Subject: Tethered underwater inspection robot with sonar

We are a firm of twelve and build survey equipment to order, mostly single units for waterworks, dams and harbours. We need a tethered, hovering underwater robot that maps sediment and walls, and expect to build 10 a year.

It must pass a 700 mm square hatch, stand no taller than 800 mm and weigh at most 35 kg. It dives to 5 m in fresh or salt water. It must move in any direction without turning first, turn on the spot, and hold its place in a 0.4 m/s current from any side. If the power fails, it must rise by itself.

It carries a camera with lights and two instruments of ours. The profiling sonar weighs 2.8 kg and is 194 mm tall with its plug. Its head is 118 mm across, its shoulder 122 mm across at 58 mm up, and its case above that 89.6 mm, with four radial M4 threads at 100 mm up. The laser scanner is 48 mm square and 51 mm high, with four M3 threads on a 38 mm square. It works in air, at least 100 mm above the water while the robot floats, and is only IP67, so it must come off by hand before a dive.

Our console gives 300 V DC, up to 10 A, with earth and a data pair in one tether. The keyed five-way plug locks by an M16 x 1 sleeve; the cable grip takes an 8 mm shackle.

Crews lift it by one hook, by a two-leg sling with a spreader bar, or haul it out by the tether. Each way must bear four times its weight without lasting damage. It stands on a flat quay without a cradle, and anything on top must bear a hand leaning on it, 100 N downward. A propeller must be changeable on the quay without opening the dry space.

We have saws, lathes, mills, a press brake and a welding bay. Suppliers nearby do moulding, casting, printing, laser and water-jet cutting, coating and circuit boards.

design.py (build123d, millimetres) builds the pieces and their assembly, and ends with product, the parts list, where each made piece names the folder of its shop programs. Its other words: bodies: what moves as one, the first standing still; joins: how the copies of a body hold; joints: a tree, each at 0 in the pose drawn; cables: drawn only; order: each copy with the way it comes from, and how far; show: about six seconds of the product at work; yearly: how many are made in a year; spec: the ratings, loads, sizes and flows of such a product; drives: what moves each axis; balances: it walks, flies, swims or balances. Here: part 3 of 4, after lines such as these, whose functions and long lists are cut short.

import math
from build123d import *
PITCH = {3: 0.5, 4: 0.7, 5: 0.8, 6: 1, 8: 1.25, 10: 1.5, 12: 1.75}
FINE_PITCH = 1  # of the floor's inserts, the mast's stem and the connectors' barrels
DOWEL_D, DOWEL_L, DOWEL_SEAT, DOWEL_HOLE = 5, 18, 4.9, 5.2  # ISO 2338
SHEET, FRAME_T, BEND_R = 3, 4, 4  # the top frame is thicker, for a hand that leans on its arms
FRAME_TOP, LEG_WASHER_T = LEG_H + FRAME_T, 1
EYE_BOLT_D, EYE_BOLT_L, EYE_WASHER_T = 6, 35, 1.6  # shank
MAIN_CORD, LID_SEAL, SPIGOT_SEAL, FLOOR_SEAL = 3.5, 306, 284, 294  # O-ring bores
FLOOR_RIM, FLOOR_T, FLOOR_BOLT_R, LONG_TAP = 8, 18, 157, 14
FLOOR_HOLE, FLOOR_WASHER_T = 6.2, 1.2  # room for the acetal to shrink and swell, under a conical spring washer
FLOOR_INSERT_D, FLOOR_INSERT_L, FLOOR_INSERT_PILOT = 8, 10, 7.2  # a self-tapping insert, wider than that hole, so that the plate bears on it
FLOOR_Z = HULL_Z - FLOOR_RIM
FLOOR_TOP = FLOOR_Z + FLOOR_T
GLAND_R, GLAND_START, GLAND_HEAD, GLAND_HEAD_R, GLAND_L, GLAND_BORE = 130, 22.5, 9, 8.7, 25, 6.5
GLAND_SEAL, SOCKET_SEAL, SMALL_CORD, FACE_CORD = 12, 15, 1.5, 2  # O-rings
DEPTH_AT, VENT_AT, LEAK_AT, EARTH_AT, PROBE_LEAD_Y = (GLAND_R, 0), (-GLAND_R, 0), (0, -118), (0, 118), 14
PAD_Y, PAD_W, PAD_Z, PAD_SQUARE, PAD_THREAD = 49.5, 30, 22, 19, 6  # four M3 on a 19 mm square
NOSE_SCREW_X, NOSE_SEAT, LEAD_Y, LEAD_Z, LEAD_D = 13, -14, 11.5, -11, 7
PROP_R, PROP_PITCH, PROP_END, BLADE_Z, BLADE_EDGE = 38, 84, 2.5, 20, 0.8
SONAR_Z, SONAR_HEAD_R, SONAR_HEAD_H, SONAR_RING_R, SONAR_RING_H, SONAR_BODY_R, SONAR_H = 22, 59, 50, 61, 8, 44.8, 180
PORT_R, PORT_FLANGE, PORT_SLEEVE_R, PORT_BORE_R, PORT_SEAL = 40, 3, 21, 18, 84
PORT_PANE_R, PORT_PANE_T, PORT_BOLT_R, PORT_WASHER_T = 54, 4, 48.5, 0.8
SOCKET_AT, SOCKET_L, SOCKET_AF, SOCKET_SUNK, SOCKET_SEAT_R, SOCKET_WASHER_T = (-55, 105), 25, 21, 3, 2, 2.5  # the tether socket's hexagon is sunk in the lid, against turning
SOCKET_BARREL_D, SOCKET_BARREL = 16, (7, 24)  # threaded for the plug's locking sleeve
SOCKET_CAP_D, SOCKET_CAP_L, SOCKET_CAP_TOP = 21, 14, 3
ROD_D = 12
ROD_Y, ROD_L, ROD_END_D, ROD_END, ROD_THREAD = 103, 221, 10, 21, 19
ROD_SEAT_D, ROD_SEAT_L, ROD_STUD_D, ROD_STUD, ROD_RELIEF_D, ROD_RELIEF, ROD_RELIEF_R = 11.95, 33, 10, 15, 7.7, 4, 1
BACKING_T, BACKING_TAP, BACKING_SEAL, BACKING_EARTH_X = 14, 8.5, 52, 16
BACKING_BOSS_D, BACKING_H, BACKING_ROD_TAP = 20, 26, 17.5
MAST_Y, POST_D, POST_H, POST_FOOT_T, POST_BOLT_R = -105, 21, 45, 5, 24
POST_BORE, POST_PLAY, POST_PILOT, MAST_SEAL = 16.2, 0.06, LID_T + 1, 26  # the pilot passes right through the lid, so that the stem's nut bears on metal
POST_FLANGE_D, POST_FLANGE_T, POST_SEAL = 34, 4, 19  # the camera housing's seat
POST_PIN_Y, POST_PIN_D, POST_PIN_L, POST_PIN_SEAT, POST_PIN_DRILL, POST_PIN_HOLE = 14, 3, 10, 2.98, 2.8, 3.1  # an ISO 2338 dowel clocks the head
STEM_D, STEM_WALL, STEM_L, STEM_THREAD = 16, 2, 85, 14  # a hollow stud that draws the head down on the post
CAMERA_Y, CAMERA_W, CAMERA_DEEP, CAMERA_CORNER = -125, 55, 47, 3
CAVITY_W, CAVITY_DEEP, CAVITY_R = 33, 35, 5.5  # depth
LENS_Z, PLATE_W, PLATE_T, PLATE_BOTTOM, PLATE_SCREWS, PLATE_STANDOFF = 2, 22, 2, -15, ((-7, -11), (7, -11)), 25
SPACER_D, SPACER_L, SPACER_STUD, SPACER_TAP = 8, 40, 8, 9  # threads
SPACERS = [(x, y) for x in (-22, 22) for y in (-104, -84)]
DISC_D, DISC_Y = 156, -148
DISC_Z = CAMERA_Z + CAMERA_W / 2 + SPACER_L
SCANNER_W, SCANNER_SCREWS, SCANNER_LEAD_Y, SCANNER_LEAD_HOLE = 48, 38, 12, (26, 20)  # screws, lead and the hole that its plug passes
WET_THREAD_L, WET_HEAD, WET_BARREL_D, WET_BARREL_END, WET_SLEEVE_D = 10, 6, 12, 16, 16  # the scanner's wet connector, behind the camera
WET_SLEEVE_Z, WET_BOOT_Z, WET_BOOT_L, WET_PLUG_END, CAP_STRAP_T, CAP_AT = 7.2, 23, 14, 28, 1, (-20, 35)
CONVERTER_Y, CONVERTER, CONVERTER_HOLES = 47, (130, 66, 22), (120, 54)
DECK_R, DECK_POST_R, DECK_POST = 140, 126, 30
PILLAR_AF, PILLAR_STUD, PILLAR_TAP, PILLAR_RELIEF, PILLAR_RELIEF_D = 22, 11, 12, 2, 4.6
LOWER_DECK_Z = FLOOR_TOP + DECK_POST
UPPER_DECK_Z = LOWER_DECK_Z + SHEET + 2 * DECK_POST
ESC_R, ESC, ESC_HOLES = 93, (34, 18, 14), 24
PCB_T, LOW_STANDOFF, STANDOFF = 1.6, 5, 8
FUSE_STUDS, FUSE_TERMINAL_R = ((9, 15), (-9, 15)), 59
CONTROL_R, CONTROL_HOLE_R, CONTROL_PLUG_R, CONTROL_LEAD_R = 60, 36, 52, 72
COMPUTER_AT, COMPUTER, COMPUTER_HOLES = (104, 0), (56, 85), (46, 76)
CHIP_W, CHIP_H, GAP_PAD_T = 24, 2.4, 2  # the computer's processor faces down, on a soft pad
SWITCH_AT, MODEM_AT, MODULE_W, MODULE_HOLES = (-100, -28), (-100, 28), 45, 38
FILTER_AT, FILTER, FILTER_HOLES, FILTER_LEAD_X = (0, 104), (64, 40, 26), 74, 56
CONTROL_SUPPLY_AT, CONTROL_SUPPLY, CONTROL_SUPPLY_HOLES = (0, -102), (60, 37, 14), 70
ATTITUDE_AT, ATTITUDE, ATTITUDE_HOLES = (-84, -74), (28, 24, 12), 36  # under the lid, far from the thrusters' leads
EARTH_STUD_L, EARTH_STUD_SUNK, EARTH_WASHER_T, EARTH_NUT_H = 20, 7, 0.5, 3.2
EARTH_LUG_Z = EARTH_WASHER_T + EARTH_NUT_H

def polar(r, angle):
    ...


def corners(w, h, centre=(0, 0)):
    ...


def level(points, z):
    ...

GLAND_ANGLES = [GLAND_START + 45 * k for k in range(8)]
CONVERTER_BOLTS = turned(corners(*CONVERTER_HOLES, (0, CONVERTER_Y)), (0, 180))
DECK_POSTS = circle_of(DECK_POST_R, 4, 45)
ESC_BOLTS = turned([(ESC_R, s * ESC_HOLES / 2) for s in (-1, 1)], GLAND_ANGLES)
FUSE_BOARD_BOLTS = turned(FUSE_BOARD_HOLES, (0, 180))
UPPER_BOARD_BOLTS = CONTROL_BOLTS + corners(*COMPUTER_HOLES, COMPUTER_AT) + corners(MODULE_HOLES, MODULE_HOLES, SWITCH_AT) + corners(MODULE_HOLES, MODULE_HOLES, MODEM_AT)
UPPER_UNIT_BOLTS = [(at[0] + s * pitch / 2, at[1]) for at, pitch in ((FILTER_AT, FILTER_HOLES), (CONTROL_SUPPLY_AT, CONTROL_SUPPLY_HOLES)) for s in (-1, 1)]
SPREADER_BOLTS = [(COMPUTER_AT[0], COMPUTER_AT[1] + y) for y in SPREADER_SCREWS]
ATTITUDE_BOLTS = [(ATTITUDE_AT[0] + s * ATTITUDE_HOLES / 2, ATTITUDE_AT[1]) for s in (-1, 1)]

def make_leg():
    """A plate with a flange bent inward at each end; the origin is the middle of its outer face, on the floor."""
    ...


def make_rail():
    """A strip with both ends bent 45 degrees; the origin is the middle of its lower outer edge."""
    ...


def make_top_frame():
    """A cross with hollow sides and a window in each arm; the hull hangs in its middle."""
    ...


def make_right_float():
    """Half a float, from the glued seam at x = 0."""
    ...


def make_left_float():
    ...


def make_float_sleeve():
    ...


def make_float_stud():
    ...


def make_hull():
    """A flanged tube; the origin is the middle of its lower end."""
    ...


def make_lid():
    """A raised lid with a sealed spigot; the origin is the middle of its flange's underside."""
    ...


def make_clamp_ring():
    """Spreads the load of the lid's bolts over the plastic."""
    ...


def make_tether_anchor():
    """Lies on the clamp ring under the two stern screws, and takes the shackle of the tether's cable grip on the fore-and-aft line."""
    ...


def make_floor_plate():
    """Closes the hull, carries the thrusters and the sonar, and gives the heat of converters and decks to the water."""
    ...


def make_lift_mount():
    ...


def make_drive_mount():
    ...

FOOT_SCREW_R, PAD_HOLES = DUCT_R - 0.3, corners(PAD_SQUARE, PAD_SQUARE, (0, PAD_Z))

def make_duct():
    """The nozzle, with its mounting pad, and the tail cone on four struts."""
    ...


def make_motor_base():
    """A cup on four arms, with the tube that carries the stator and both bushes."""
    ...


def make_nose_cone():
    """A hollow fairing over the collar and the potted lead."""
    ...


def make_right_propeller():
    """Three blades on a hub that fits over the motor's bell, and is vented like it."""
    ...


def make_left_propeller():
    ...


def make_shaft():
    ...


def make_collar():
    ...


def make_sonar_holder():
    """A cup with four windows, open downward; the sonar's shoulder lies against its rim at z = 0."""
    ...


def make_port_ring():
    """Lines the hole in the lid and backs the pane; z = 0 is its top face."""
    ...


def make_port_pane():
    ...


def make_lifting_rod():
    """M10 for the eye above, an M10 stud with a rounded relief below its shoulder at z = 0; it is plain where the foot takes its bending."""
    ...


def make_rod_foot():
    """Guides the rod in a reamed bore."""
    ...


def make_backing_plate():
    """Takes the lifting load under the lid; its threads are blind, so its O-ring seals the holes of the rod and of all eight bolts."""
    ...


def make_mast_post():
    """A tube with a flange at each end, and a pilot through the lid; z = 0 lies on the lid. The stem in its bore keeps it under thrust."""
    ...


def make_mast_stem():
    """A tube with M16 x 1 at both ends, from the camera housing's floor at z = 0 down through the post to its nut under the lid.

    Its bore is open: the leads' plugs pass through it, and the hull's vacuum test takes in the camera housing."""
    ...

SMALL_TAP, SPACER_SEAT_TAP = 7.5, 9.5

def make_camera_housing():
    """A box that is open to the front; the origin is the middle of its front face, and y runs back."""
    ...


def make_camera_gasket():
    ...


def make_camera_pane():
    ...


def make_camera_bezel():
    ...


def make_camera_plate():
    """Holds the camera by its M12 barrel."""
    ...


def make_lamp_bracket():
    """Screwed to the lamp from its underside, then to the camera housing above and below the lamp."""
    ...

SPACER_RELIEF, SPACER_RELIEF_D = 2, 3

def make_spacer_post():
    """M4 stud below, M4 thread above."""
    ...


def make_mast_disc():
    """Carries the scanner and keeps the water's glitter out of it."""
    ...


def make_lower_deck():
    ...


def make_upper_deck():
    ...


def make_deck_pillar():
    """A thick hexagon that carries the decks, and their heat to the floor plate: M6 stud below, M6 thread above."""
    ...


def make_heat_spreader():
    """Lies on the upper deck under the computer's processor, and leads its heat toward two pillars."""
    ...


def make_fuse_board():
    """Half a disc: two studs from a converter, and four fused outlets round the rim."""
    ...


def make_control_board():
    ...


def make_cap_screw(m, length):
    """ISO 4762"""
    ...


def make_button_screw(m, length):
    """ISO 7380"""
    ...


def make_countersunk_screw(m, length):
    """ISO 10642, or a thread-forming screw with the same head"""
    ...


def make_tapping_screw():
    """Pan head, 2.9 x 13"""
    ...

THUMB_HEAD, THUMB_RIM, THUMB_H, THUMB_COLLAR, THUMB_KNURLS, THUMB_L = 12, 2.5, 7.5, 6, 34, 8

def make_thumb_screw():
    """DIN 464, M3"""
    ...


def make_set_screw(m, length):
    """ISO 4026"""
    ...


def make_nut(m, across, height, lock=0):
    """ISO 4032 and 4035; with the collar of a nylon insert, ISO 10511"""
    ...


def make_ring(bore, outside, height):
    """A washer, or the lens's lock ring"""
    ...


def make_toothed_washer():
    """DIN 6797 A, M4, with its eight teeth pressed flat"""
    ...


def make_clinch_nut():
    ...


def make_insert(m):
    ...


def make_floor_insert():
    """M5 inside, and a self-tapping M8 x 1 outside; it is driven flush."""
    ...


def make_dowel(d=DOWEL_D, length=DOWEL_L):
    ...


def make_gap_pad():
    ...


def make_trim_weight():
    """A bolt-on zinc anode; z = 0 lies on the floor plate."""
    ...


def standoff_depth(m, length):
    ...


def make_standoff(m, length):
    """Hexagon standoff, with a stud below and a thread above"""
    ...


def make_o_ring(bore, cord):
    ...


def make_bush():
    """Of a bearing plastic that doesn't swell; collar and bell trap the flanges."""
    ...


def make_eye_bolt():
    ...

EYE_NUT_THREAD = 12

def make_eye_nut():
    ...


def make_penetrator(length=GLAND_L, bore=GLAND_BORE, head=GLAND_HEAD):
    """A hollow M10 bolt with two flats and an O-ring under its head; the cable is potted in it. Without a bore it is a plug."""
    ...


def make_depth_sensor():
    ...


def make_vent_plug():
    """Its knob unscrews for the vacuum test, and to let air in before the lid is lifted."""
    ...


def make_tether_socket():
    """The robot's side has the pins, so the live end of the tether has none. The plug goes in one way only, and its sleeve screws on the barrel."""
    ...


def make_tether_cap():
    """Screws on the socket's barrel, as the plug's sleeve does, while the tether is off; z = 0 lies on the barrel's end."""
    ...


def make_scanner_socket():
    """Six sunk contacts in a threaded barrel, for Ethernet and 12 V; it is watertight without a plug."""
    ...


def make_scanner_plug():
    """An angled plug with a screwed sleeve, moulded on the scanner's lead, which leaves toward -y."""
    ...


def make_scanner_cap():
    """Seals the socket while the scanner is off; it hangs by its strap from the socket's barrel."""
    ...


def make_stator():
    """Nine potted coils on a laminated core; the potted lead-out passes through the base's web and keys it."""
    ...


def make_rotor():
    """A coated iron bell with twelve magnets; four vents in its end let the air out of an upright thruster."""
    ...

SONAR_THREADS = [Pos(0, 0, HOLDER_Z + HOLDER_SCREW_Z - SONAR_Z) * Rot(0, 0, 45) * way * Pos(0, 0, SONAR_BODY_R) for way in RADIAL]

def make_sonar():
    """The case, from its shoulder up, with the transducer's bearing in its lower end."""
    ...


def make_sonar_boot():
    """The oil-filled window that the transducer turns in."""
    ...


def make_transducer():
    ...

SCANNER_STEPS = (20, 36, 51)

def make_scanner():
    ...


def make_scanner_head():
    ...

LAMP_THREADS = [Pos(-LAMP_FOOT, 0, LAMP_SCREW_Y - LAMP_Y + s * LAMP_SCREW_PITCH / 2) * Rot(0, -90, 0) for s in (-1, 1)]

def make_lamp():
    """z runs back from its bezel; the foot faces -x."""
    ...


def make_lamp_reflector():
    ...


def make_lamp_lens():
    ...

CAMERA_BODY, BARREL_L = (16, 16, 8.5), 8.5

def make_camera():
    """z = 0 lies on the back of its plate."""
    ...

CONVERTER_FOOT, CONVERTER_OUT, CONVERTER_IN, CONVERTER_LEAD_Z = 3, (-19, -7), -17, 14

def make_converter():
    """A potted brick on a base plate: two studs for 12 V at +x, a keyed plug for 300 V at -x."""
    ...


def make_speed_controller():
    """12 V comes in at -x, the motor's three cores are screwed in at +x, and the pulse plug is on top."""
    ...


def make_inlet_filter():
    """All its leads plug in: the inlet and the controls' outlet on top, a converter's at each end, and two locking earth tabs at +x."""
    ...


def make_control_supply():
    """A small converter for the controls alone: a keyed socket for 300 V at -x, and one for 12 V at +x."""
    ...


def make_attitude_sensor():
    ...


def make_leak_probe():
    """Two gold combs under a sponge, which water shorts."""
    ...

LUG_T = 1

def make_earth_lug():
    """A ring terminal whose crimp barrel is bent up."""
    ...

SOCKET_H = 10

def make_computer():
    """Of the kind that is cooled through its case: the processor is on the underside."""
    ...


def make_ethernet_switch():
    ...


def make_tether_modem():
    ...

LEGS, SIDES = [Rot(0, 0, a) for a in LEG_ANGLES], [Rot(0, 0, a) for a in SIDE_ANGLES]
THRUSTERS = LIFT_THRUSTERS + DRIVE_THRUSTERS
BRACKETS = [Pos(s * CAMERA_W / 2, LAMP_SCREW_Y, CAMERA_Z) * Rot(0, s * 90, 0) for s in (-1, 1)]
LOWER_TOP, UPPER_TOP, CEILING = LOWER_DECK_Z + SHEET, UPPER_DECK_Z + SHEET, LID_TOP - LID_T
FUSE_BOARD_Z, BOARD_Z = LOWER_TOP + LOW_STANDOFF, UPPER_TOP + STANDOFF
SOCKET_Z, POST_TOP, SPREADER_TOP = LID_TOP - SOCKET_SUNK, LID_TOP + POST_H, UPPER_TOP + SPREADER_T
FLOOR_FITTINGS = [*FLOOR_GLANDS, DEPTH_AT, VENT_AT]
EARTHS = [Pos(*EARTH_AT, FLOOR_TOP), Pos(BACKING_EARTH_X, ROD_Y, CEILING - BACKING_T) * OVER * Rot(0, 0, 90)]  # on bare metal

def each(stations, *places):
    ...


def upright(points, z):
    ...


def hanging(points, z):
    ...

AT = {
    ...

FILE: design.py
    "Scanner head": [Pos(0, DISC_Y, DISC_Z + SHEET)],
    "Scanner screw": hanging(corners(SCANNER_SCREWS, SCANNER_SCREWS, (0, DISC_Y)), DISC_Z),
    "Converter": each(SIDES[0::2], Pos(0, CONVERTER_Y, FLOOR_TOP)),
    "Leak probe": upright([LEAK_AT], FLOOR_TOP),
    "Earth stud": each(EARTHS, Pos(0, 0, EARTH_STUD_L - EARTH_STUD_SUNK)),
    "Earth washer": each(EARTHS, Pos(), Pos(0, 0, EARTH_LUG_Z + LUG_T)),
    "Earth nut": each(EARTHS, Pos(0, 0, EARTH_WASHER_T)),
    "Earth lug": each(EARTHS, Pos(0, 0, EARTH_LUG_Z)),
    "Earth lock nut": each(EARTHS, Pos(0, 0, EARTH_LUG_Z + LUG_T + EARTH_WASHER_T)),
    "Converter screw": upright([*CONVERTER_BOLTS, LEAK_AT], FLOOR_TOP + CONVERTER_FOOT),
    "Deck pillar": [place for z in (FLOOR_TOP, LOWER_TOP, LOWER_TOP + DECK_POST) for place in upright(DECK_POSTS, z)],
    "Lower deck": [Pos(0, 0, LOWER_DECK_Z)],
    "Speed controller": [Rot(0, 0, a) * Pos(ESC_R, 0, LOWER_TOP) for a in GLAND_ANGLES],
    "Unit screw": upright(ESC_BOLTS, LOWER_TOP + 2) + upright(UPPER_UNIT_BOLTS, UPPER_TOP + 2),
    "Fuse board standoff": upright(FUSE_BOARD_BOLTS, LOWER_TOP),
    "Fuse board": each(SIDES[0::2], Pos(0, 0, FUSE_BOARD_Z)),
    "Upper deck": [Pos(0, 0, UPPER_DECK_Z)],
    "Deck screw": upright(DECK_POSTS, UPPER_TOP),
    "Board standoff": upright(UPPER_BOARD_BOLTS, UPPER_TOP),
    "Board screw": upright(FUSE_BOARD_BOLTS, FUSE_BOARD_Z + PCB_T) + upright(UPPER_BOARD_BOLTS, BOARD_Z + PCB_T),
    "Control board": [Pos(0, 0, BOARD_Z)],
    "Heat spreader": upright([COMPUTER_AT], UPPER_TOP),
    "Spreader screw": upright(SPREADER_BOLTS, SPREADER_TOP),
    "Gap pad": upright([COMPUTER_AT], SPREADER_TOP),
    "Computer": upright([COMPUTER_AT], BOARD_Z),
    "Ethernet switch": upright([SWITCH_AT], BOARD_Z),
    "Tether modem": upright([MODEM_AT], BOARD_Z),
    "Inlet filter": upright([FILTER_AT], UPPER_TOP),
    "Control supply": upright([CONTROL_SUPPLY_AT], UPPER_TOP),
    "Attitude sensor": hanging([ATTITUDE_AT], CEILING),
    "Sensor screw": hanging(ATTITUDE_BOLTS, CEILING - 2),
}


def copies(name, piece):
    return [place * piece for place in AT[name]]


if __name__ == "__main__":
    assembly = Compound(children=[
        *copies("Leg", make_leg()),  # Leg
        *copies("Rail", make_rail()),  # Rail
        *copies("Rail screw", make_cap_screw(5, 16)),  # Rail screw
        *copies("Rail nut", make_nut(5, 8, 4.7, 1.5)),  # Rail nut
        *copies("Top frame", make_top_frame()),  # Top frame
        *copies("Leg clinch nut", make_clinch_nut()),  # Leg clinch nut
        *copies("Frame clinch nut", make_clinch_nut()),  # Frame clinch nut
        *copies("Leg washer", make_ring(5.3, 10, LEG_WASHER_T)),  # Leg washer
        *copies("Leg screw", make_cap_screw(5, 10)),  # Leg screw
        *copies("Left float", make_left_float()),  # Left float
        *copies("Right float", make_right_float()),  # Right float
        *copies("Float stud", make_float_stud()),  # Float stud
        *copies("Float sleeve", make_float_sleeve()),  # Float sleeve
        *copies("Stud screw", make_cap_screw(5, 12)),  # Stud screw
        *copies("Float bolt", make_cap_screw(5, 50)),  # Float bolt
        *copies("Float washer", make_ring(5.3, 15, 1)),  # Float washer
        *copies("Float nut", make_nut(5, 8, 4.7, 1.5)),  # Float nut
        *copies("Hull", make_hull()),  # Hull

        *copies("Hull screw", make_countersunk_screw(5, 16)),  # Hull screw
        *copies("Dowel", make_dowel()),  # Dowel
        *copies("Floor insert", make_floor_insert()),  # Floor insert
        *copies("Floor plate", make_floor_plate()),  # Floor plate
        *copies("Floor O-ring", make_o_ring(FLOOR_SEAL, MAIN_CORD)),  # Floor O-ring
        *copies("Floor washer", make_ring(5.3, 11, FLOOR_WASHER_T)),  # Floor washer
        *copies("Floor screw", make_cap_screw(5, 20)),  # Floor screw
        *copies("Trim weight", make_trim_weight()),  # Trim weight
        *copies("Trim screw", make_cap_screw(6, 16)),  # Trim screw
        *copies("Lid", make_lid()),  # Lid
        *copies("Lid O-ring", make_o_ring(LID_SEAL, MAIN_CORD)),  # Lid O-ring
        *copies("Spigot O-ring", make_o_ring(SPIGOT_SEAL, MAIN_CORD)),  # Spigot O-ring
        *copies("Clamp ring", make_clamp_ring()),  # Clamp ring
        *copies("Lid screw", make_cap_screw(5, 30)),  # Lid screw
        *copies("Tether anchor", make_tether_anchor()),  # Tether anchor
        *copies("Anchor screw", make_cap_screw(5, 35)),  # Anchor screw
        *copies("Eye bolt", make_eye_bolt()),  # Eye bolt
        *copies("Eye washer", make_ring(6.4, 12, EYE_WASHER_T)),  # Eye washer
        *copies("Eye bolt nut", make_nut(6, 10, 5.2, 1.8)),  # Eye bolt nut
        *copies("Port insert", make_insert(3)),  # Port insert
        *copies("Mast insert", make_insert(4)),  # Mast insert
        *copies("Sensor insert", make_insert(3)),  # Sensor insert
        *copies("Floor penetrator", make_penetrator()),  # Floor penetrator
        *copies("Depth sensor", make_depth_sensor()),  # Depth sensor
        *copies("Vent plug", make_vent_plug()),  # Vent plug
        *copies("Lamp penetrator", make_penetrator()),  # Lamp penetrator
        *copies("Blank plug", make_penetrator(bore=0)),  # Blank plug
        *copies("Scanner socket", make_scanner_socket()),  # Scanner socket
        *copies("Scanner plug", make_scanner_plug()),  # Scanner plug
        *copies("Scanner cap", make_scanner_cap()),  # Scanner cap
        *copies("Penetrator O-ring", make_o_ring(GLAND_SEAL, SMALL_CORD)),  # Penetrator O-ring
        *copies("Penetrator nut", make_nut(10, 16, 5)),  # Penetrator nut
        *copies("Tether socket", make_tether_socket()),  # Tether socket
        *copies("Tether cap", make_tether_cap()),  # Tether cap
        *copies("Socket O-ring", make_o_ring(SOCKET_SEAL, SMALL_CORD)),  # Socket O-ring
        *copies("Socket washer", make_ring(13, 24, SOCKET_WASHER_T)),  # Socket washer
        *copies("Socket nut", make_nut(12, 18, 6)),  # Socket nut
        *copies("Lift mount", make_lift_mount()),  # Lift mount
        *copies("Drive mount", make_drive_mount()),  # Drive mount
        *copies("Mount screw", make_cap_screw(5, 20)),  # Mount screw
        *copies("Pad screw", make_cap_screw(3, 12)),  # Pad screw
        *copies("Duct", make_duct()),  # Duct
        *copies("Motor base", make_motor_base()),  # Motor base
        *copies("Arm screw", make_countersunk_screw(3, 12)),  # Arm screw
        *copies("Stator", make_stator()),  # Stator
        *copies("Bush", make_bush()),  # Bush
        *copies("Nose cone", make_nose_cone()),  # Nose cone
        *copies("Nose screw", make_tapping_screw()),  # Nose screw
        *copies("Rotor", make_rotor()),  # Rotor
        *copies("Shaft", make_shaft()),  # Shaft
        *copies("Collar", make_collar()),  # Collar
        *copies("Right propeller", make_right_propeller()),  # Right propeller
        *copies("Left propeller", make_left_propeller()),  # Left propeller
        *copies("Sonar holder", make_sonar_holder()),  # Sonar holder
        *copies("Holder screw", make_cap_screw(5, 16)),  # Holder screw
        *copies("Sonar", make_sonar()),  # Sonar
        *copies("Sonar boot", make_sonar_boot()),  # Sonar boot
        *copies("Sonar transducer", make_transducer()),  # Sonar transducer
        *copies("Sonar screw", make_button_screw(4, 16)),  # Sonar screw
        *copies("Port ring", make_port_ring()),  # Port ring
        *copies("Port O-ring", make_o_ring(PORT_SEAL, FACE_CORD)),  # Port O-ring
        *copies("Port pane", make_port_pane()),  # Port pane
        *copies("Port washer", make_ring(3.2, 9, PORT_WASHER_T)),  # Port washer
        *copies("Port screw", make_cap_screw(3, 12)),  # Port screw
        *copies("Rod foot", make_rod_foot()),  # Rod foot
        *copies("Backing plate", make_backing_plate()),  # Backing plate
        *copies("Backing O-ring", make_o_ring(BACKING_SEAL, FACE_CORD)),  # Backing O-ring
        *copies("Rod foot screw", make_cap_screw(4, 30)),  # Rod foot screw
        *copies("Lifting rod", make_lifting_rod()),  # Lifting rod
        *copies("Rod lock nut", make_nut(10, 16, 5)),  # Rod lock nut
        *copies("Eye nut", make_eye_nut()),  # Eye nut
        *copies("Mast post", make_mast_post()),  # Mast post
        *copies("Mast O-ring", make_o_ring(MAST_SEAL, FACE_CORD)),  # Mast O-ring
        *copies("Mast screw", make_cap_screw(4, 12)),  # Mast screw
        *copies("Post O-ring", make_o_ring(POST_SEAL, SMALL_CORD)),  # Post O-ring
        *copies("Post dowel", make_dowel(POST_PIN_D, POST_PIN_L)),  # Post dowel
        *copies("Mast stem", make_mast_stem()),  # Mast stem
        *copies("Stem nut", make_nut(STEM_D, 24, 8)),  # Stem nut
        *copies("Camera housing", make_camera_housing()),  # Camera housing
        *copies("Camera standoff", make_standoff(3, PLATE_STANDOFF)),  # Camera standoff
        *copies("Camera plate", make_camera_plate()),  # Camera plate
        *copies("Camera plate screw", make_button_screw(3, 6)),  # Camera plate screw
        *copies("Camera", make_camera()),  # Camera
        *copies("Lens ring", make_ring(12, 15, 2.5)),  # Lens ring
        *copies("Camera gasket", make_camera_gasket()),  # Camera gasket
        *copies("Camera pane", make_camera_pane()),  # Camera pane
        *copies("Camera bezel", make_camera_bezel()),  # Camera bezel
        *copies("Bezel screw", make_button_screw(3, 12)),  # Bezel screw
        *copies("Lamp", make_lamp()),  # Lamp
        *copies("Lamp reflector", make_lamp_reflector()),  # Lamp reflector
        *copies("Lamp lens", make_lamp_lens()),  # Lamp lens
        *copies("Lamp bracket", make_lamp_bracket()),  # Lamp bracket
        *copies("Lamp screw", make_countersunk_screw(3, 10)),  # Lamp screw
        *copies("Bracket screw", make_button_screw(3, 10)),  # Bracket screw
        *copies("Spacer post", make_spacer_post()),  # Spacer post
        *copies("Mast disc", make_mast_disc()),  # Mast disc
        *copies("Disc screw", make_cap_screw(4, 10)),  # Disc screw
        *copies("Scanner", make_scanner()),  # Scanner
        *copies("Scanner head", make_scanner_head()),  # Scanner head
        *copies("Scanner screw", make_thumb_screw()),  # Scanner screw
        *copies("Converter", make_converter()),  # Converter
        *copies("Leak probe", make_leak_probe()),  # Leak probe
        *copies("Earth stud", make_set_screw(4, EARTH_STUD_L)),  # Earth stud
        *copies("Earth washer", make_toothed_washer()),  # Earth washer
        *copies("Earth nut", make_nut(4, 7, EARTH_NUT_H)),  # Earth nut
        *copies("Earth lug", make_earth_lug()),  # Earth lug
        *copies("Earth lock nut", make_nut(4, 7, EARTH_NUT_H, 1.8)),  # Earth lock nut
        *copies("Converter screw", make_cap_screw(4, 10)),  # Converter screw
        *copies("Deck pillar", make_deck_pillar()),  # Deck pillar
        *copies("Lower deck", make_lower_deck()),  # Lower deck
        *copies("Speed controller", make_speed_controller()),  # Speed controller
        *copies("Unit screw", make_cap_screw(3, 6)),  # Unit screw
        *copies("Fuse board standoff", make_standoff(3, LOW_STANDOFF)),  # Fuse board standoff
        *copies("Fuse board", make_fuse_board()),  # Fuse board
        *copies("Upper deck", make_upper_deck()),  # Upper deck
        *copies("Deck screw", make_cap_screw(6, 12)),  # Deck screw
        *copies("Board standoff", make_standoff(3, STANDOFF)),  # Board standoff
        *copies("Board screw", make_button_screw(3, 5)),  # Board screw
        *copies("Control board", make_control_board()),  # Control board
        *copies("Heat spreader", make_heat_spreader()),  # Heat spreader
        *copies("Spreader screw", make_button_screw(3, 8)),  # Spreader screw
        *copies("Gap pad", make_gap_pad()),  # Gap pad
        *copies("Computer", make_computer()),  # Computer
        *copies("Ethernet switch", make_ethernet_switch()),  # Ethernet switch
        *copies("Tether modem", make_tether_modem()),  # Tether modem
        *copies("Inlet filter", make_inlet_filter()),  # Inlet filter
        *copies("Control supply", make_control_supply()),  # Control supply
        *copies("Attitude sensor", make_attitude_sensor()),  # Attitude sensor
        *copies("Sensor screw", make_cap_screw(3, 6)),  # Sensor screw
    ])


def name(piece, *numbers):
    """The copies of a piece: all of them, or those with these numbers."""
    return [f"{piece}-{k}" for k in numbers or range(1, len(AT[piece]) + 1)]


def share(piece, k, of):
    """The copies of a piece that belong to station k, of so many stations."""
    count = len(AT[piece]) // of
    return name(piece)[k * count:(k + 1) * count]


def point(place, *p):
    return [round(v, 3) for v in (place * Pos(*p)).position]


def way(place, *v):
    return [round(c, 5) for c in (place * Pos(*v)).position - place.position]


def thread(male, m, start, end, pitch=None):
    return {"male": male, "d": m, "pitch": pitch or PITCH[m], "from": list(start), "to": list(end)}


def made(piece, material, finish, **more):
    return {piece: {"folder": piece.lower().replace(" ", "_"), "material": material, "finish": finish, **more}}


def stainless(standard, *pieces):
    return {piece: {"bought": standard, "material": "stainless steel 316", "finish": "stainless steel"} for piece in pieces}


def o_ring(bore, cord, piece):
    return {piece: {"bought": f"ORING {bore}x{cord}", "material": "rubber NBR", "finish": "black rubber"}}


def unit(piece, sold_as, material, finish, grams, *threads):
    return {piece: {"bought": sold_as, "material": material, "finish": finish, "grams": grams, **({"threads": list(threads)} if threads else {})}}


def standoff(piece, m, length, grams):
    return unit(piece, f"male-female hexagon standoff M{m} x {length} + {2 * m}, brass", "brass", "brass", grams,
                thread(True, m, (0, 0, 0), (0, 0, -2 * m)), thread(False, m, (0, 0, length), (0, 0, length - standoff_depth(m, length))))


SHEET_ALLOY, BAR_ALLOY, MARINE_STEEL = "aluminium 5052-H32", "aluminium 6061-T6", "stainless steel 316"
ROD_STOCK = f"cold-drawn bar {ROD_D}, 1.4404 +C800 to EN 10088-3, 500 MPa proof"
CREAM, FLOAT_CREAM, BLACK, RED = "#e9e7c0 plastic", "#e0dba6 plastic", "#1c1c1c plastic", "#c8202a paint"
BLACK_ANODISED = "#1a1a1a anodised aluminium"
GLAND_THREAD = thread(True, 10, (0, 0, 0), (0, 0, -GLAND_L))
THRUSTER = "ducted underwater thruster, T200 size, with flooded brushless motor, right- or left-hand propeller and potted lead, 12 V 17 A 200 W, 35 N"
SCANNER = "2D laser scanner with turning head and its motor, 10 Hz, IP67, Ethernet, 12 V 3 W"
SONAR = "scanning profiling sonar 675 kHz with stepper motor and turning transducer, RS-485, 12 V 6 W"
LAMP = "subsea LED lamp 1500 lm, 12 V 15 W"

PIECES = {
    **made("Leg", SHEET_ALLOY, "aluminium"),
    **made("Rail", SHEET_ALLOY, "aluminium"),
    **made("Top frame", SHEET_ALLOY, "aluminium"),
    **made("Left float", "foam", FLOAT_CREAM),  # both halves are rigid closed-cell polyurethane buoyancy foam, not a soft foam
    **made("Right float", "foam", FLOAT_CREAM),
    **made("Float stud", BAR_ALLOY, "aluminium"),
    **made("Float sleeve", BAR_ALLOY, "aluminium"),
    **made("Hull", "acetal (POM)", CREAM),
    **made("Lid", "acetal (POM)", CREAM),
    **made("Clamp ring", MARINE_STEEL, "stainless steel"),
    **made("Tether anchor", MARINE_STEEL, "stainless steel"),
    **made("Floor plate", BAR_ALLOY, "aluminium", threads=[thread(False, 6, (x, y, FLOOR_T), (x, y, FLOOR_T - PILLAR_TAP)) for x, y in DECK_POSTS]),
    **made("Lift mount", BAR_ALLOY, BLACK_ANODISED),
    **made("Drive mount", BAR_ALLOY, "aluminium"),
    **made("Sonar holder", "acetal (POM)", "#333535 plastic"),
    **made("Port ring", BAR_ALLOY, "aluminium"),
    **made("Port pane", "acrylic", "clear"),
    **made("Lifting rod", MARINE_STEEL, "stainless steel", stock=ROD_STOCK,
           threads=[thread(True, ROD_STUD_D, (0, 0, -ROD_RELIEF), (0, 0, -ROD_STUD)), thread(True, ROD_END_D, (0, 0, ROD_L), (0, 0, ROD_L - ROD_THREAD))]),
    **made("Rod foot", MARINE_STEEL, "stainless steel"),
    **made("Backing plate", MARINE_STEEL, "stainless steel", threads=[thread(False, ROD_STUD_D, (0, 0, 0), (0, 0, -BACKING_ROD_TAP))]),
    **made("Mast post", BAR_ALLOY, "aluminium"),
    **made("Mast stem", MARINE_STEEL, "stainless steel",
           threads=[thread(True, STEM_D, (0, 0, 0), (0, 0, -STEM_THREAD), FINE_PITCH), thread(True, STEM_D, (0, 0, -STEM_L), (0, 0, STEM_THREAD - STEM_L), FINE_PITCH)]),
    **made("Camera housing", BAR_ALLOY, "aluminium",
           threads=[*[thread(False, 4, (x, y - CAMERA_Y, CAMERA_W / 2), (x, y - CAMERA_Y, CAMERA_W / 2 - SPACER_SEAT_TAP)) for x, y in SPACERS],
                    thread(False, STEM_D, (0, MAST_Y - CAMERA_Y, -CAMERA_W / 2), (0, MAST_Y - CAMERA_Y, -CAVITY_W / 2), FINE_PITCH)]),
    **made("Camera gasket", "rubber EPDM", "black rubber"),
    **made("Camera pane", "acrylic", "clear"),
    **made("Camera bezel", BAR_ALLOY, "#4d4e36 hard anodised aluminium"),
    **made("Camera plate", "brass C260", "brass"),
    **made("Lamp bracket", BAR_ALLOY, "aluminium"),
    **made("Spacer post", BAR_ALLOY, "aluminium", threads=[thread(True, 4, (0, 0, -SPACER_RELIEF), (0, 0, -SPACER_STUD))]),
    **made("Mast disc", SHEET_ALLOY, "aluminium"),
    **made("Lower deck", SHEET_ALLOY, "aluminium"),
    **made("Upper deck", SHEET_ALLOY, "aluminium"),
    **made("Deck pillar", BAR_ALLOY, "aluminium", threads=[thread(True, 6, (0, 0, -PILLAR_RELIEF), (0, 0, -PILLAR_STUD)), thread(False, 6, (0, 0, DECK_POST), (0, 0, DECK_POST - PILLAR_TAP))]),
    **made("Heat spreader", BAR_ALLOY, "aluminium"),
    **made("Fuse board", "FR4", "green plastic"),
    **made("Control board", "FR4", "green plastic"),
    **stainless("ISO4762 M5x10", "Leg screw"),
    **stainless("ISO4762 M5x12", "Stud screw"),
    **stainless("ISO4762 M5x16", "Rail screw", "Holder screw"),
    **stainless("ISO4762 M5x20", "Floor screw", "Mount screw"),
    **stainless("ISO4762 M5x30", "Lid screw"),
    **stainless("ISO4762 M5x35", "Anchor screw"),
    **stainless("ISO4762 M6x12", "Deck screw"),
    **stainless("ISO4762 M6x16", "Trim screw"),
    **stainless("ISO4762 M5x50", "Float bolt"),
    **stainless("ISO4762 M4x10", "Disc screw", "Converter screw"),
    **stainless("ISO4762 M4x12", "Mast screw"),
    **stainless("ISO4762 M4x30", "Rod foot screw"),
    **stainless("ISO4762 M3x6", "Unit screw", "Sensor screw"),
    **stainless("ISO4762 M3x12", "Port screw"),
    **stainless("ISO7380 M3x5", "Board screw"),
    **stainless("ISO7380 M3x6", "Camera plate screw"),
    **stainless("ISO7380 M3x8", "Spreader screw"),
    **stainless("ISO7380 M3x10", "Bracket screw"),
    **stainless("ISO7380 M3x12", "Bezel screw"),
    **stainless("ISO7380 M4x16", "Sonar screw"),
    **stainless("ISO10642 M3x10", "Lamp screw"),
    **stainless("ISO10642 M5x16", "Hull screw"),
    **stainless(f"ISO4026 M4x{EARTH_STUD_L}", "Earth stud"),
    **stainless("ISO4032 M4", "Earth nut"),
    **stainless("ISO10511 M4", "Earth lock nut"),
    **stainless("ISO10511 M5", "Rail nut", "Float nut"),
    **stainless("ISO4035 M10", "Penetrator nut", "Rod lock nut"),
    **stainless("ISO4035 M12", "Socket nut"),
    **stainless("ISO7089 M12", "Socket washer"),
    **stainless(f"ISO4035 M{STEM_D}x{FINE_PITCH}", "Stem nut"),
    **stainless("ISO10511 M6", "Eye bolt nut"),
    **stainless("ISO7089 M6", "Eye washer"),
    **stainless("ISO7089 M5", "Leg washer"),
    **stainless(f"ISO2338 {DOWEL_D}x{DOWEL_L}", "Dowel"),
    **stainless(f"ISO2338 {POST_PIN_D}x{POST_PIN_L}", "Post dowel"),
    **stainless("CLINCH M5", "Leg clinch nut", "Frame clinch nut"),
    **stainless("INSERT M3x6", "Port insert", "Sensor insert"),
    **stainless("INSERT M4x8", "Mast insert"),
    **unit("Floor insert", "self-tapping threaded insert M5, outside M8 x 1, 10 long, stainless A4", MARINE_STEEL, "stainless steel", 2.2,
           thread(False, 5, (0, 0, 0), (0, 0, -FLOOR_INSERT_L)), thread(True, FLOOR_INSERT_D, (0, 0, 0), (0, 0, -FLOOR_INSERT_L), -FINE_PITCH)),
    **unit("Pad screw", "socket cap screw ISO4762 M3x12 with polyamide locking patch, stainless A4", MARINE_STEEL, "stainless steel", 1, thread(True, 3, (0, 0, 0), (0, 0, -12))),
    **unit("Scanner screw", "knurled thumb screw DIN464 M3 x 8 with polyamide locking patch, stainless A4", MARINE_STEEL, "stainless steel", 3.6, thread(True, 3, (0, 0, 0), (0, 0, -THUMB_L))),
    **unit("Earth washer", "toothed lock washer DIN6797 A M4, 8 x 0.5, stainless", MARINE_STEEL, "stainless steel", 0.1),
    **unit("Gap pad", f"self-adhesive thermal gap pad {CHIP_W} x {CHIP_W} x {GAP_PAD_T}, 6 W/mK", "silicone", "grey rubber", 3.5),
    **unit("Floor washer", "conical spring washer DIN6796 M5, 11 x 1.2, stainless", MARINE_STEEL, "stainless steel", 0.7),
    **unit("Port washer", "large washer ISO7093 M3, 9 x 0.8, stainless", MARINE_STEEL, "stainless steel", 0.35),
    **unit("Trim weight", "bolt-on zinc disc anode 60 x 16, for M6", "zinc", "zinc", 310),
    **unit("Float washer", "large washer ISO7093 M5, 15 x 1, stainless", MARINE_STEEL, "stainless steel", 1.2),
    **o_ring(FLOOR_SEAL, MAIN_CORD, "Floor O-ring"),
    **o_ring(LID_SEAL, MAIN_CORD, "Lid O-ring"),
    **o_ring(SPIGOT_SEAL, MAIN_CORD, "Spigot O-ring"),
    **o_ring(PORT_SEAL, FACE_CORD, "Port O-ring"),
    **o_ring(BACKING_SEAL, FACE_CORD, "Backing O-ring"),
    **o_ring(MAST_SEAL, FACE_CORD, "Mast O-ring"),
    **o_ring(POST_SEAL, SMALL_CORD, "Post O-ring"),
    **o_ring(GLAND_SEAL, SMALL_CORD, "Penetrator O-ring"),
    **o_ring(SOCKET_SEAL, SMALL_CORD, "Socket O-ring"),
    **standoff("Fuse board standoff", 3, LOW_STANDOFF, 1.2),
    **standoff("Board standoff", 3, STANDOFF, 1.8),
    **standoff("Camera standoff", 3, PLATE_STANDOFF, 5.5),
    **unit("Eye bolt", "eye bolt M6 x 35, small eye, 75 kg, stainless A4", MARINE_STEEL, "stainless steel", 18, thread(True, EYE_BOLT_D, (0, 0, 0), (0, 0, -EYE_BOLT_L))),
    **unit("Eye nut", "lifting eye nut M10, 230 kg, stainless A4", MARINE_STEEL, "stainless steel", 62, thread(False, 10, (0, 0, 0), (0, 0, EYE_NUT_THREAD))),
    **unit("Floor penetrator", "potted cable gland (penetrator) M10 x 25", BAR_ALLOY, RED, 8, GLAND_THREAD),
    **unit("Lamp penetrator", "potted cable gland (penetrator) M10 x 25", BAR_ALLOY, RED, 8, GLAND_THREAD),
    **unit("Blank plug", "blank penetrator plug M10 x 25", BAR_ALLOY, RED, 10, GLAND_THREAD),
    **unit("Scanner socket", "underwater bulkhead connector M10, 6 sockets, sealed when open, 60 V 3 A", MARINE_STEEL, "stainless steel", 18,
           thread(True, 10, (0, 0, 0), (0, 0, -WET_THREAD_L)), thread(True, WET_BARREL_D, (0, 0, WET_BARREL_END), (0, 0, WET_HEAD), FINE_PITCH)),
    **unit("Scanner plug", "angled underwater cable plug, 6 pins, with screwed sleeve M12x1", "polyurethane and acetal", "black rubber", 8, thread(False, WET_BARREL_D, (0, 0, WET_SLEEVE_Z), (0, 0, WET_BARREL_END), FINE_PITCH)),
    **unit("Scanner cap", "sealing cap with strap for an underwater connector", "polyurethane", BLACK, 2),
    **unit("Vent plug", "vent and vacuum test plug M10 x 25", BAR_ALLOY, BLACK_ANODISED, 11, GLAND_THREAD),
    **unit("Depth sensor", "depth sensor 2 bar, I2C, 3.3 V, M10 x 25", MARINE_STEEL, "stainless steel", 24, GLAND_THREAD),
    **unit("Tether socket", "wet-mate bulkhead connector M12, keyed, M16x1 barrel for the plug's locking sleeve, 5 shrouded pins, shell on the earth pin, 600 V 10 A", MARINE_STEEL, "stainless steel", 55,
           thread(True, 12, (0, 0, 0), (0, 0, -SOCKET_L)), thread(True, SOCKET_BARREL_D, (0, 0, SOCKET_BARREL[1]), (0, 0, SOCKET_BARREL[0]), FINE_PITCH)),
    **unit("Tether cap", "screw cap M16x1 for a wet-mate connector", "acetal (POM)", BLACK, 4, thread(False, SOCKET_BARREL_D, (0, 0, -SOCKET_CAP_L), (0, 0, 0), FINE_PITCH)),
    **unit("Duct", THRUSTER, "PC", BLACK, 112, *[thread(False, 3, (x, PAD_Y, z), (x, PAD_Y - PAD_THREAD, z)) for x, z in PAD_HOLES]),
    **unit("Motor base", THRUSTER, "PC", BLACK, 28),
    **unit("Nose cone", THRUSTER, "PC", BLACK, 12),
    **unit("Right propeller", THRUSTER, "PC", "#55585a plastic", 14),
    **unit("Left propeller", THRUSTER, "PC", "#55585a plastic", 14),
    **unit("Stator", THRUSTER, "electrical steel, copper and epoxy", "#2f5a3c plastic", 75),
    **unit("Rotor", THRUSTER, "coated steel and neodymium", "blackened steel", 72),
    **unit("Shaft", THRUSTER, MARINE_STEEL, "stainless steel", 3.8),
    **unit("Collar", THRUSTER, MARINE_STEEL, "stainless steel", 4),
    **unit("Bush", THRUSTER, "filled PPS", "dark grey plastic", 0.12),
    **unit("Arm screw", THRUSTER, MARINE_STEEL, "stainless steel", 0.7),
    **unit("Nose screw", THRUSTER, MARINE_STEEL, "stainless steel", 0.9),
    **unit("Sonar", SONAR, BAR_ALLOY, BLACK_ANODISED, 2100, *[thread(False, 4, point(t, 0, 0, 0), point(t, 0, 0, -8)) for t in SONAR_THREADS]),
    **unit("Sonar boot", SONAR, "polyurethane, with its oil", BLACK, 450),
    **unit("Sonar transducer", SONAR, "piezo ceramic and polyurethane", "dark grey plastic", 220),
    **unit("Scanner", SCANNER, "PC", BLACK, 95, *[thread(False, 3, (x, y, 0), (x, y, 7)) for x, y in corners(SCANNER_SCREWS, SCANNER_SCREWS)]),
    **unit("Scanner head", SCANNER, "PC", BLACK, 25),
    **unit("Lamp", LAMP, BAR_ALLOY, BLACK_ANODISED, 90, *[thread(False, 3, point(t, 0, 0, 0), point(t, 0, 0, -8)) for t in LAMP_THREADS]),
    **unit("Lamp reflector", LAMP, BAR_ALLOY, "chrome", 5),
    **unit("Lamp lens", LAMP, "glass", "clear", 2),
    **unit("Camera", "low-light USB camera with M12 lens, 5 V 1 W", "ABS", BLACK, 8, thread(True, 12, (0, 0, 0), (0, 0, BARREL_L), 0.5)),
    **unit("Lens ring", "lens lock ring M12x0.5", BAR_ALLOY, BLACK_ANODISED, 0.5, thread(False, 12, (0, 0, 0), (0, 0, 2.5), 0.5)),
    **unit("Converter", "isolated DC-DC converter 300 V to 12 V, 100 A 1200 W, base-plate cooled", BAR_ALLOY, BLACK_ANODISED, 520),
    **unit("Control supply", "isolated DC-DC converter 300 V to 12 V, 7.5 A 90 W, short-circuit proof, base-plate cooled", BAR_ALLOY, BLACK_ANODISED, 95),
    **unit("Speed controller", "sensorless brushless speed controller (motor driver), reversible, 12 V 30 A", BAR_ALLOY, "#2a4f9a paint", 22),
    **unit("Inlet filter", "DC line filter with fuse and plug-in outlets, 400 V 10 A", "steel DC01", "nickel", 150),
    **unit("Computer", "single-board computer, processor on the underside, 12 V 10 W", "FR4", "#1f5a2d plastic", 85),
    **unit("Ethernet switch", "Ethernet switch module, 3 ports, 12 V 1 W", "FR4", "#20242c plastic", 25),
    **unit("Tether modem", "two-wire Ethernet modem module, 12 V 3 W", "FR4", "#2a4f9a plastic", 30),
    **unit("Attitude sensor", "attitude and heading sensor, 5 V 0.3 W", BAR_ALLOY, "#d86a1e paint", 18),
    **unit("Leak probe", "water leak sensor, 3.3 V", "FR4", "#2a4f9a plastic", 2),
    **unit("Earth lug", "ring terminal M4, 1.5 mm2", "copper", "tin", 1),
}

# Axes: four lift and four drive propellers, the scanner's head and the sonar's transducer.
AXES = ["bow lift", "port lift", "stern lift", "starboard lift", "port bow drive", "port stern drive", "starboard stern drive", "starboard bow drive"]
PROPELLERS = [f"{('Right', 'Left')[k % 2]} propeller-{k // 2 + 1}" for k in range(8)]
ROTATING = ("Rotor", "Shaft", "Collar")
STANDING = ("Duct", "Motor base", "Nose cone", "Stator", "Bush", "Arm screw", "Nose screw")
BODIES = {
    "frame": ["Hull-1"],
    **{f"{axis} propeller": [PROPELLERS[k], *[copy for piece in ROTATING for copy in share(piece, k, 8)]] for k, axis in enumerate(AXES)},
    "scanner head": ["Scanner head-1"],
    "sonar transducer": ["Sonar transducer-1"],
}
JOINTS = [
    *[{"name": axis, "type": "hinge", "on": "frame", "moves": f"{axis} propeller", "at": point(place, 0, 0, BLADE_Z), "axis": way(place, 0, 0, 1)} for axis, place in zip(AXES, THRUSTERS)],
    {"name": "scan", "type": "hinge", "on": "frame", "moves": "scanner head", "at": [0, DISC_Y, DISC_Z + SHEET + SCANNER_STEPS[1]], "axis": [0, 0, 1]},
    {"name": "sonar sweep", "type": "hinge", "on": "frame", "moves": "sonar transducer", "at": [0, 0, SONAR_Z + SONAR_HEAD_H], "axis": [0, 0, 1]},
]
# At 12 V a propeller turns 3,075 rpm with 0.4 N m and 17 A, and pushes 35 N ahead or 29 N astern; the peak of a start or reversal takes 21 A.
# The stator, 28 x 15, works at 21 kPa in its air gap. Water cools the motor and wets its bushes, so it runs only under water.
DRIVES = [
    *[{"joint": axis, "by": [f"Stator-{k + 1}", f"Rotor-{k + 1}"], "rated": 0.4, "peak": 0.5, "speed": 18450} for k, axis in enumerate(AXES)],
    {"joint": "scan", "by": ["Scanner-1", "Scanner head-1"], "rated": 0.01, "peak": 0.02, "speed": 3600},
    {"joint": "sonar sweep", "by": ["Sonar-1", "Sonar transducer-1"], "rated": 0.1, "peak": 0.15, "speed": 60},
]
JOINS = [
    *[[nut, f"Leg-{k + 1}", "press"] for k in range(4) for nut in share("Leg clinch nut", k, 4)],
    *[[nut, "Top frame-1", "press"] for nut in name("Frame clinch nut")],
    *[[f"Left float-{k}", f"Right float-{k}", "glue"] for k in range(1, 5)],
    *[[stud, f"{side} float-{k + 1}", "glue"] for k in range(4) for stud, side in zip(share("Float stud", k, 4), ("Left", "Right"))],
    *[[dowel, "Hull-1", "press"] for dowel in name("Dowel")],
    *[[insert, "Lid-1", "press"] for insert in name("Port insert") + name("Mast insert") + name("Sensor insert")],  # they are knurled, and melted in with a hot tip
    ["Post dowel-1", "Camera housing-1", "press"],
    ["Gap pad-1", "Heat spreader-1", "glue"],
]

# Order of assembly. Threadlocker cracks polycarbonate and acrylic, so none comes near a thruster, the scanner or a pane: those screws go in dry.
# The pad screws (0.6 N m) and the scanner's thumb screws (finger-tight) are locked by their polyamide patches; the panes' screws take 0.2 N m, which is 6 MPa under a port washer.
# Lock nuts, the nuts of the earth studs and the trim weights' screws go on dry too. The mast's stem is set in the camera housing with strong threadlocker, and all other threads of metal in metal get medium.
# Stainless in wet aluminium, and the lifting rod's plain seat, are set in barrier paste, but for the pad screws and thumb screws. The rod foot's screws are tightened once the rod has centred it.
# The lifting rod's stud and its thread in the backing plate are degreased and take activator and strong threadlocker. The eye nut is jammed on its lock nut at 20 N m, and the rod is at once tightened by it to 10 N m.
# The floor screws take 2 N m. Their 2 kN clamp the plate to the inserts' ends (100 MPa on 20 mm2), and the acetal bears only the O-ring and the floor's weight: 0.4 kN an insert, or 1.6 MPa on 250 mm2.
# The stem's nut takes 20 N m. Its 6 kN keep the head on its seat up to 26 N m, twice what 100 N on the disc's rim gives, and stress the stem to 110 MPa.
# An earth stud is locked on a toothed washer by its first nut; the lug lies on that nut, under a second toothed washer and a lock nut. Pillars, spreader, converters and speed controllers sit on heat paste.
# The 300 V and earth leads go on with the floor plate, wait in the decks' notches, and are plugged into the filter from above. The lid's screws start while it still rests on its greased O-ring, and draw it down.
ABOVE, BELOW, AHEAD, ASTERN = [0, 0, 1], [0, 0, -1], [0, -1, 0], [0, 1, 0]


def put(copies, side, travel):
    return {"put": copies, "from": side, "travel": travel}


def fit(piece, travel, which=None, side=1):
    """Copies that come in along their own z, as screws and nuts do; those that come the same way share a step."""
    steps = {}
    for copy, place in zip(name(piece), AT[piece]):
        if which is None or copy in which:
            steps.setdefault(tuple(way(place, 0, 0, side)), []).append(copy)
    return [put(group, list(direction), travel) for direction, group in steps.items()]


def group(title, first, *steps):
    return {"group": title, "steps": [{"put": first}, *steps]}


def leg_steps(k):
    title = f"leg {k + 1}"
    return [group(title, share("Leg", k, 4), *fit("Leg clinch nut", 30, share("Leg clinch nut", k, 4))), put(["@" + title], way(LEGS[k], 0, -1, 0), 60)]


def thruster_steps(k):
    place, mount = THRUSTERS[k], (name("Lift mount") + name("Drive mount"))[k]
    thruster = [PROPELLERS[k], *[copy for piece in STANDING + ROTATING for copy in share(piece, k, 8)]]
    return [
        group(AXES[k], thruster, put([mount], way(place, 0, 1, 0), 10), *fit("Pad screw", 22, share("Pad screw", k, 8))),
        put(["@" + AXES[k]], way(place, 0, -1, 0) if k < 4 else way(place, 0, 0, -1), 110 if k < 4 else 170),
    ]


def float_steps(k):
    title = f"float {k + 1}"
    return [
        group(title, share("Left float", k, 4), put(share("Right float", k, 4), way(LEGS[k], 1, 0, 0), 20), *fit("Float stud", 35, share("Float stud", k, 4)),
              *fit("Float sleeve", 45, share("Float sleeve", k, 4))),
        put(["@" + title], way(LEGS[k], 1, 0, 0), 260),
    ]


def lamp_steps(k):
    title, outward = f"lamp {k + 1}", way(BRACKETS[k], 0, 0, 1)
    return [
        group(title, [f"{part}-{k + 1}" for part in ("Lamp", "Lamp reflector", "Lamp lens")], put(share("Lamp bracket", k, 2), [-v for v in outward], 10), *fit("Lamp screw", 15, share("Lamp screw", k, 2))),
        put(["@" + title], outward, 60),
    ]


def earth_steps(k):
    under, over = share("Earth washer", k, 2)
    stack = [f"Earth stud-{k + 1}", under, f"Earth nut-{k + 1}", f"Earth lug-{k + 1}", over, f"Earth lock nut-{k + 1}"]
    return [put([copy], way(EARTHS[k], 0, 0, 1), 20) for copy in stack]


FLOOR_RINGS, LID_RINGS, SCANNER_RING = name("Penetrator O-ring")[:-3], name("Penetrator O-ring")[-3:-1], name("Penetrator O-ring")[-1:]
LOWER_UNIT_SCREWS, LOWER_BOARD_SCREWS = name("Unit screw")[:len(ESC_BOLTS)], name("Board screw")[:len(FUSE_BOARD_BOLTS)]
ORDER = [
    {"put": ["Top frame-1"]}, *fit("Frame clinch nut", 10),

    *[step for k in range(4) for step in leg_steps(k)], *fit("Leg washer", 10), *fit("Leg screw", 15),
    *[put([rail], way(side, 0, 1, 0), 120) for rail, side in zip(name("Rail"), SIDES)], *fit("Rail screw", 20), *fit("Rail nut", 40),
    group("hull", ["Hull-1"], *fit("Floor insert", 15), *fit("Dowel", 15)), put(["@hull"], ABOVE, 190), *fit("Hull screw", 20),
    group("floor", ["Floor plate-1"], put(["Floor O-ring-1"], ABOVE, 15), put(FLOOR_RINGS, BELOW, 10),
          *fit("Floor penetrator", 30), *fit("Depth sensor", 30), *fit("Vent plug", 30), *fit("Penetrator nut", 20, name("Penetrator nut")[:len(FLOOR_FITTINGS)]),
          put(name("Converter") + ["Leak probe-1"], ABOVE, 30), *fit("Converter screw", 35), *earth_steps(0), *fit("Deck pillar", 20, share("Deck pillar", 0, 3))),
    put(["@floor"], BELOW, 60), *fit("Floor washer", 10), *fit("Floor screw", 25), *fit("Trim weight", 30), *fit("Trim screw", 30),
    *[step for k in (4, 5, 6, 7, 0, 1, 2, 3) for step in thruster_steps(k)], *fit("Mount screw", 25),
    *[step for k in range(4) for step in float_steps(k)], *fit("Stud screw", 15), *fit("Float bolt", 55), *fit("Float washer", 12), *fit("Float nut", 12),
    put(["Sonar holder-1"], BELOW, 100), *fit("Holder screw", 200), put(["Sonar-1", "Sonar boot-1", "Sonar transducer-1"], BELOW, 150), *fit("Sonar screw", 20),
    group("lower deck", ["Lower deck-1"], put(name("Speed controller"), ABOVE, 20), *fit("Unit screw", 25, LOWER_UNIT_SCREWS), *fit("Fuse board standoff", 20),
          put(name("Fuse board"), ABOVE, 20), *fit("Board screw", 20, LOWER_BOARD_SCREWS)),
    put(["@lower deck"], ABOVE, 140), *[step for tier in (1, 2) for step in fit("Deck pillar", 140, share("Deck pillar", tier, 3))],
    group("upper deck", ["Upper deck-1"], *fit("Board standoff", 20), *fit("Heat spreader", 15), *fit("Spreader screw", 15), *fit("Gap pad", 15),
          put(["Control board-1", "Computer-1", "Ethernet switch-1", "Tether modem-1", "Inlet filter-1", "Control supply-1"], ABOVE, 40),
          *fit("Board screw", 35, name("Board screw")[len(LOWER_BOARD_SCREWS):]), *fit("Unit screw", 40, name("Unit screw")[len(LOWER_UNIT_SCREWS):])),
    put(["@upper deck"], ABOVE, 80), *fit("Deck screw", 75),
    group("camera plate", ["Camera plate-1"], put(["Camera-1"], ASTERN, 15), *fit("Lens ring", 12)),
    group("scanner", ["Mast disc-1"], put(["Scanner-1", "Scanner head-1"], ABOVE, 20), *fit("Scanner screw", 12)),
    group("camera", ["Camera housing-1"], put(["Post dowel-1"], BELOW, 10), put(["Mast stem-1"], BELOW, 20),
          put(SCANNER_RING, ASTERN, 10), *fit("Scanner socket", 15), *fit("Scanner cap", 15), *fit("Camera standoff", 50), put(["@camera plate"], AHEAD, 30), *fit("Camera plate screw", 20),
          put(["Camera gasket-1"], AHEAD, 10), put(["Camera pane-1"], AHEAD, 10), put(["Camera bezel-1"], AHEAD, 10), *fit("Bezel screw", 15),
          *lamp_steps(0), *lamp_steps(1), *fit("Bracket screw", 45), *fit("Spacer post", 15), put(["@scanner"], ABOVE, 20), *fit("Disc screw", 15), *fit("Scanner plug", 15)),
    group("lid", ["Lid-1"], *fit("Port insert", 10), *fit("Mast insert", 10), *fit("Sensor insert", 35), *fit("Attitude sensor", 35), *fit("Sensor screw", 35),
          put(["Spigot O-ring-1"], BELOW, 15), put(["Clamp ring-1"], ABOVE, 35), put(["Port ring-1"], ABOVE, 25), put(["Port O-ring-1", "Mast O-ring-1", "Socket O-ring-1", *LID_RINGS], ABOVE, 10),
          put(["Port pane-1"], ABOVE, 10), *fit("Port washer", 10), *fit("Port screw", 15), *fit("Lamp penetrator", 30), *fit("Blank plug", 30), *fit("Tether socket", 30),
          *fit("Penetrator nut", 40, name("Penetrator nut")[len(FLOOR_FITTINGS):]), *fit("Socket washer", 40), *fit("Socket nut", 40), put(["Tether cap-1"], ABOVE, 20),
          put(["Backing O-ring-1"], BELOW, 35), put(["Backing plate-1"], BELOW, 35), put(["Rod foot-1"], ABOVE, 30), *fit("Rod foot screw", 35),
          put(["Lifting rod-1"], ABOVE, 50), put(["Rod lock nut-1"], ABOVE, 25), put(["Eye nut-1"], ABOVE, 20), *earth_steps(1),
          put(["Mast post-1"], ABOVE, 30), *fit("Mast screw", 25), put(["Post O-ring-1"], ABOVE, 10), put(["@camera"], ABOVE, STEM_L), *fit("Stem nut", 40)),
    put(["Lid O-ring-1"], ABOVE, 10), put(["@lid"], ABOVE, 30), *fit("Tether anchor", 30), *[put([screw], ABOVE, 60) for screw in name("Lid screw") + name("Anchor screw")],
    *fit("Eye bolt", 40), *fit("Eye washer", 15), *fit("Eye bolt nut", 15),
]

# Supply rails
#   300 V DC, 6.5 A, 7.7 A at the peak: tether socket -> inlet filter and its 10 A fuse -> both converters and the control supply (0.75 mm2 pairs, plugged at both ends).
#   The earth core goes to a locked stud on the floor plate and one on the lifting rod's backing plate; the zinc trim weights are the anodes of all that it joins.
#   The supply floats, and the console watches its insulation; the plastic hull keeps the frame apart from all that is live.
#   12 V, 100 A, twice, of which four thrusters take 68 A, or 85 A at their peak: converter -> its fuse board (10 mm2 silicone, plus and minus tied together)
#   -> a 25 A fuse and a 2.5 mm2 pair for each of four 30 A speed controllers.
#   12 V, 7.5 A, of which the controls take 4.5 A: control supply -> control board -> computer, switch, modem, and each behind a resettable fuse the scanner, the sonar,
#   and by a MOSFET the left lamp, which passes it on to the right one. No thruster hangs on this rail.
#   5 V, 1 A and 3.3 V, 0.3 A: regulators on the control board -> attitude sensor; microcontroller, RS-485 driver, depth sensor, leak probe. The camera has 5 V by USB.
# Heat, at full thrust: 70 W go from the decks down four pillars (9 W/K) to the floor plate, which also takes the converters' 140 W and runs 7 K over the water; the lower deck stays within 30 K of it.
#   The computer's 10 W pass the gap pad (squeezed to 1.6: 0.5 K/W), spreader and upper deck (1.3 K/W) and two pillars (0.6 K/W) to the lower deck's level: its processor runs at about 60 C in water of 20 C.
# Loads and inputs
#   Each thruster, 17 A and 21 A at the peak: its own speed controller, by a three-core 1.5 mm2 cable through the floor; that takes pulses from one of the control board's eight outputs.
#   The thrusters have no brakes or encoders. Scanner and sonar drive their own heads.
#   Sonar: RS-485, with a TVS array at its socket and a fail-safe receiver, which reads the idle pair as high. Depth sensor: I2C. Attitude sensor and computer: UART. Leak probe: a pulled-up input. Scanner, computer and modem: Ethernet; the scanner's lead plugs into the socket behind the camera.
#   On the control board, leads of unlike pin-out have plugs of unlike series or pin count.
#   Stop: the console's emergency stop opens the 300 V contactor, which cuts all drives; the control board's firmware, which is no part of this design, is to end all pulses on a leak or a lost link.
CABLE_BEND = 3.3  # radius, in diameters


def cable(d, finish, *route):
    """Straight runs between the points of the route, joined by bends."""
    route = [Vector(*p) for p in route]
    through = [(route[0], (route[1] - route[0]).normalized())]
    for before, corner, after in zip(route, route[1:], route[2:]):
        u, v = (corner - before).normalized(), (after - corner).normalized()
        half = math.radians(u.get_angle(v)) / 2
        back, bulge = CABLE_BEND * d * math.tan(half), CABLE_BEND * d * (1 / math.cos(half) - 1)
        through += [(corner - u * back, u), (corner + (v - u).normalized() * bulge, (u + v).normalized()), (corner + v * back, v)]
    through.append((route[-1], (route[-1] - route[-2]).normalized()))
    spaced = [p for p, after in zip(through, through[1:]) if (after[0] - p[0]).length > 1] + through[-1:]
    return {"d": d, "finish": finish, "through": [["frame", [round(c, 2) for c in p], [round(c, 4) for c in u]] for p, u in spaced]}


def arch(d, finish, start, end, z):
    return cable(d, finish, start, (*start[:2], z), (*end[:2], z), end)


def slack(loop, z, end):
    """A level loop under the lid, which lets the lid rise 120 mm for a hand to pull the plugs."""
    return *level([*loop, end[:2]], z), end


def control_plug(angle):
    return (*polar(CONTROL_PLUG_R, angle), BOARD_Z + PCB_T + 7)


def from_below(angle):
    """Up through the upper deck's hatch, and over into a socket of the control board."""
    hole, plug = polar(CONTROL_LEAD_R, angle), control_plug(angle)
    return (*hole, UNDER_DECK), (*hole, plug[2] + 14), (*plug[:2], plug[2] + 14), plug


def module_plug(at, plug):
    return at[0] + plug[0], at[1] + plug[1], BOARD_Z + PCB_T + SOCKET_H


def motor_cable(k):
    """From the stator, in a loop under the floor, up through its penetrator to its speed controller."""
    station, place = (SIDES + LEGS)[k], THRUSTERS[k]
    gland, end = [point(station, *polar(r, GLAND_START - 90), 0)[:2] for r in (GLAND_R, ESC_R + ESC[0] / 2)]
    loop_z, top_z = FLOOR_Z - GLAND_HEAD - (28, 21)[k >= 4], LOWER_TOP + 9
    start, bend = point(place, 0, LEAD_Y + LEAD_D / 2, LEAD_Z), point(place, 0, (30, 42)[k >= 4], LEAD_Z)
    low = point(station, 12, -172, FLOOR_Z - 13) if k < 4 else (*bend[:2], loop_z)
    return cable(6, "black rubber", start, bend, low, (*gland, loop_z), (*gland, top_z), (*end, top_z))


def converter_cables(side):
    """Plus and minus from a converter to its fuse board's studs, close together so that their fields cancel."""
    z, stud_z = FLOOR_TOP + CONVERTER_LEAD_Z, FUSE_BOARD_Z + PCB_T + 9
    return [cable(6, finish, *[point(side, *p) for p in ((CONVERTER[0] / 2 - 6, CONVERTER_Y + y, z), (*riser, z), (*riser, stud_z + over), (*stud, stud_z + over), (*stud, stud_z))])
            for finish, y, riser, over, stud in zip(("red rubber", "black rubber"), CONVERTER_OUT, ((100, 9), (106, 12)), (21, 27), FUSE_STUDS)]
